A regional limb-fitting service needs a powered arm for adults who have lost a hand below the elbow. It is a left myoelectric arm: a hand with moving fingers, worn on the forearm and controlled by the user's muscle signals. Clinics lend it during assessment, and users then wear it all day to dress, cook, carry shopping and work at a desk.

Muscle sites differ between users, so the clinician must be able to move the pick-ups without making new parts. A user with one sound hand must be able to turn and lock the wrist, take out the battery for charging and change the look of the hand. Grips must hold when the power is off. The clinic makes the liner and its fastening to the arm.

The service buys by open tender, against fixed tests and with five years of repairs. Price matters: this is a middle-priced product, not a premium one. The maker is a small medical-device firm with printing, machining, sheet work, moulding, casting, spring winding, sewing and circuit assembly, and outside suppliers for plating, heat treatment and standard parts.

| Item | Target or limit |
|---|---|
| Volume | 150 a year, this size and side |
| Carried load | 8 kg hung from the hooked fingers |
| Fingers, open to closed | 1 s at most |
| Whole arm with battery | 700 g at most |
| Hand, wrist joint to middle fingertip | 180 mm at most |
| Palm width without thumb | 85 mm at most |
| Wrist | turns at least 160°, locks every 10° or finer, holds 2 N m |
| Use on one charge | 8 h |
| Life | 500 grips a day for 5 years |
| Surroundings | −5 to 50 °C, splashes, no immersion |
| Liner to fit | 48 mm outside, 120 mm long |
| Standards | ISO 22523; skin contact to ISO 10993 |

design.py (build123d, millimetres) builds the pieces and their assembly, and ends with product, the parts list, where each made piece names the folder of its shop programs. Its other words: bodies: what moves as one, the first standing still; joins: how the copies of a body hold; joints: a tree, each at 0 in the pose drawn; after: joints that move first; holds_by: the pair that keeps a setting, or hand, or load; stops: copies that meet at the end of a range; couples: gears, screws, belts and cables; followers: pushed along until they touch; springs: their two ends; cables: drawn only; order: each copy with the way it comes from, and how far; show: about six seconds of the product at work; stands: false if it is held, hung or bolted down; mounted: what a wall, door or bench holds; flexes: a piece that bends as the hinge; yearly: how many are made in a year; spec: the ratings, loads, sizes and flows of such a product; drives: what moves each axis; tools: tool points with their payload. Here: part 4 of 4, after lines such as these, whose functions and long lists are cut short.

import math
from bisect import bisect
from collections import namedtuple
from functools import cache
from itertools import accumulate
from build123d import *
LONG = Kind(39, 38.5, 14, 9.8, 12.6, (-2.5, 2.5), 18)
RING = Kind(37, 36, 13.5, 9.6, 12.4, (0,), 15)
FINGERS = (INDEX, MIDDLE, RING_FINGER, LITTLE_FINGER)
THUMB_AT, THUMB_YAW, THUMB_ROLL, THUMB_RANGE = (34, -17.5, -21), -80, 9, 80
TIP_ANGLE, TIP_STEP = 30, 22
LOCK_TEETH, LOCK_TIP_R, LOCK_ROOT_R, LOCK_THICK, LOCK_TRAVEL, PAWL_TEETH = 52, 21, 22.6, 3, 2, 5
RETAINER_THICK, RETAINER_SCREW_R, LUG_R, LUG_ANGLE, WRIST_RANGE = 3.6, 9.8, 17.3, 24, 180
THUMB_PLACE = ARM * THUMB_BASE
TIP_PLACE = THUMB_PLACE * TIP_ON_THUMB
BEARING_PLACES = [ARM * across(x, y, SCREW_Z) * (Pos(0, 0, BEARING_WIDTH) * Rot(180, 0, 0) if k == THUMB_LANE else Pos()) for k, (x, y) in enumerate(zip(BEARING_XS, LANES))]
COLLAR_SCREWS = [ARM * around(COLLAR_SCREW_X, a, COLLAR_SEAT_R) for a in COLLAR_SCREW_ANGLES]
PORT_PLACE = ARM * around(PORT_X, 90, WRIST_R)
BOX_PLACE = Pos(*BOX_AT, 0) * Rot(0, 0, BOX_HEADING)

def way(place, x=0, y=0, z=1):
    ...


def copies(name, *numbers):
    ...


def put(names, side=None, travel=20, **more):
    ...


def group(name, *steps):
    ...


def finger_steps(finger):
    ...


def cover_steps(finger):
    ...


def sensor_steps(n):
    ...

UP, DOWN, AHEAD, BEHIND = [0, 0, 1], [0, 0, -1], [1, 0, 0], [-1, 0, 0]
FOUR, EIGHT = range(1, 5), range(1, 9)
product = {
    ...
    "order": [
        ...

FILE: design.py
        group(
            "block",
            put("Motor plate-1"),
            put(copies("Idler pin", *FOUR), BEHIND, 10),
            put(copies("Guide rod", *EIGHT), AHEAD, 10),
            *(put([f"Screw bearing outer ring-{n}", f"Screw bearing inner ring-{n}"], way(place, z=-1), 50) for n, place in enumerate(BEARING_PLACES, 1)),
            *(put([f"Motor case-{n}", f"Motor rotor-{n}"], AHEAD, 50) for n in FOUR),
            put(copies("Motor screw", *EIGHT), BEHIND, 10),
            put(copies("Lead screw", *FOUR), AHEAD, 55),
            *(put(copies(name, *FOUR), BEHIND, 10) for name in ("Motor pinion", "Screw gear", "Idler gear")),
            put(copies("Plate spacer", 1, 2), BEHIND, 10),
            put("Gear plate-1", BEHIND, 10),
            put(copies("Plate screw", 1, 2), BEHIND, 12),
            *(put([*copies("Buffer spring", *range(side, 7, 2)), f"Thumb buffer spring-{side}"], AHEAD, 50) for side in (1, 2)),
            put(copies("Tendon follower", 1, 2, 4), AHEAD, 25),
            put(copies("Drive nut", *FOUR), AHEAD, 30),  # drawn on by turning the screws
            put("Tendon follower-3", AHEAD, 25),
            *(put(copies("Buffer spring", *range(first, 15, 2)), AHEAD, 12) for first in (7, 8)),
            group("front plate", put("Front plate-1"), put(copies("Screw bush", *FOUR), BEHIND, 10)),
            put("@front plate", AHEAD, 10),
        ),
        group(
            "thumb",
            put("Thumb body-1"),
            put(["Detent body-1", "Detent ball-1"], way(THUMB_PLACE, -1, 0, 0), 30),
            group("thumb tip", put("Thumb tip-1"), put("Thumb pad-1", way(TIP_PLACE, 0, 1, 0))),
            put("@thumb tip", way(TIP_PLACE * Rot(0, 0, -10), 1, 0, 0)),
            put("Thumb pivot-1", way(THUMB_PLACE)),
            put("Thumb ligament-1", way(THUMB_PLACE)),
            put(copies("Tendon bolt", 9, 10), way(THUMB_PLACE)),  # with the cord under them; its other end is knotted when the block goes in
            put("Thumb spring-1", way(THUMB_PLACE)),
            put("Thumb cover-1", way(THUMB_PLACE)),
            put("Short screw-5", way(THUMB_PLACE)),
        ),
        group(
            "hand",
            put("Palm chassis-1"),
            put(copies("Chassis insert", *FOUR), BEHIND),
            put("Palm pad-1", DOWN, 30),
            group("collar", put("Hand collar-1"), put("Hand plug-1", BEHIND)),
            put("@collar", UP, 45),
            put(copies("Dovetail bolt", *FOUR), BEHIND),
            put("@thumb", way(THUMB_PLACE, z=-1), 30),
            put("Thumb mount-1", way(THUMB_PLACE, z=-1)),
            put(copies("Long screw", 16, 17), way(THUMB_PLACE, z=-1)),
            *(step for f in FINGERS for step in finger_steps(f)),
            put("Knuckle piece-1", UP, 30),
            put("@block", UP, 45),  # with the cords in its followers; they are drawn through the fingers and clamped before the covers go on
            *(step for f in FINGERS for step in cover_steps(f)),
            group("board", put("Main board-1"), put(["Switch body-1", "Switch plunger-1"], UP)),
            put("@board", UP),
            put(copies("Pan screw", *FOUR), UP),
            group("shell", put("Back shell-1"), put("Vibrator-1", DOWN), put("Button cap-1", DOWN), put("Button foam-1", DOWN)),
            put("@shell", UP, 30),
            put(copies("Long screw", 9, 10, 11, 12), UP, 25),
            put("Hand cover-1", UP, 50),
        ),
        put("@hand", AHEAD),
        *(put(f"Collar screw-{n}", way(place), 12) for n, place in enumerate(COLLAR_SCREWS, 1)),
        put(["Harness plug shell-1", "Harness plug grip-1"], way(PORT_PLACE)),
        put("Harness junction-1", way(PORT_PLACE)),  # comes moulded on the harness
        put("Cable label-1", in_place="wound"),
        put("Cable tie-1", in_place="tied"),
        *(step for n in (1, 2) for step in sensor_steps(n)),
        put(copies("Strap buckle", 1, 2), UP),
        *(put(f"{name} strap{end}-1", in_place="threaded") for name in ("Upper", "Lower") for end in ("", " stub")),
        group(
            "battery",
            put("Battery box-1"),
            put("Battery grommet-1", way(BOX_PLACE, -1, 0, 0)),
            put("Battery terminal-1", way(BOX_PLACE, 1, 0, 0), 85),
            put("Battery gasket-1", way(BOX_PLACE, 1, 0, 0)),
            put("Battery pack-1", way(BOX_PLACE, 1, 0, 0), 85),
            put("Battery lid-1", way(BOX_PLACE, 1, 0, 0)),
        ),
        put("@battery", UP, 40),
    ],
    "show": [
        {"move": {"release": LOCK_TRAVEL, "index knuckle": -LONG.flex, "middle knuckle": -LONG.flex, "ring knuckle": -RING.flex}, "seconds": 0.4},
        {"move": {"wrist": -WRIST_RANGE}, "seconds": 1.3},
        {"move": {"release": 0, "thumb knuckle": 2 * TIP_STEP}, "seconds": 0.5},
        {"move": {"thumb base": THUMB_RANGE, "index knuckle": 34}, "seconds": 0.9},
        {"move": {"thumb base": 0, "index knuckle": -LONG.flex, "thumb knuckle": 0}, "seconds": 0.7},
        {"move": {"index knuckle": 62, "middle knuckle": 62, "ring knuckle": 62, "thumb base": 30}, "seconds": 1},
        {"move": {"index knuckle": -LONG.flex, "middle knuckle": -LONG.flex, "ring knuckle": -RING.flex, "thumb base": 0}, "seconds": 1},
    ],
    "stands": False,  # it is worn
    "mounted": ["Forearm frame-1"],
    "spec": {"grams": 600, "volts": 7.5, "watts": 2, "run_hours": 8, "celsius": [-5, 50], "loads": [{"on": "Palm chassis-1", "newtons": 80, "way": AHEAD}]},
}
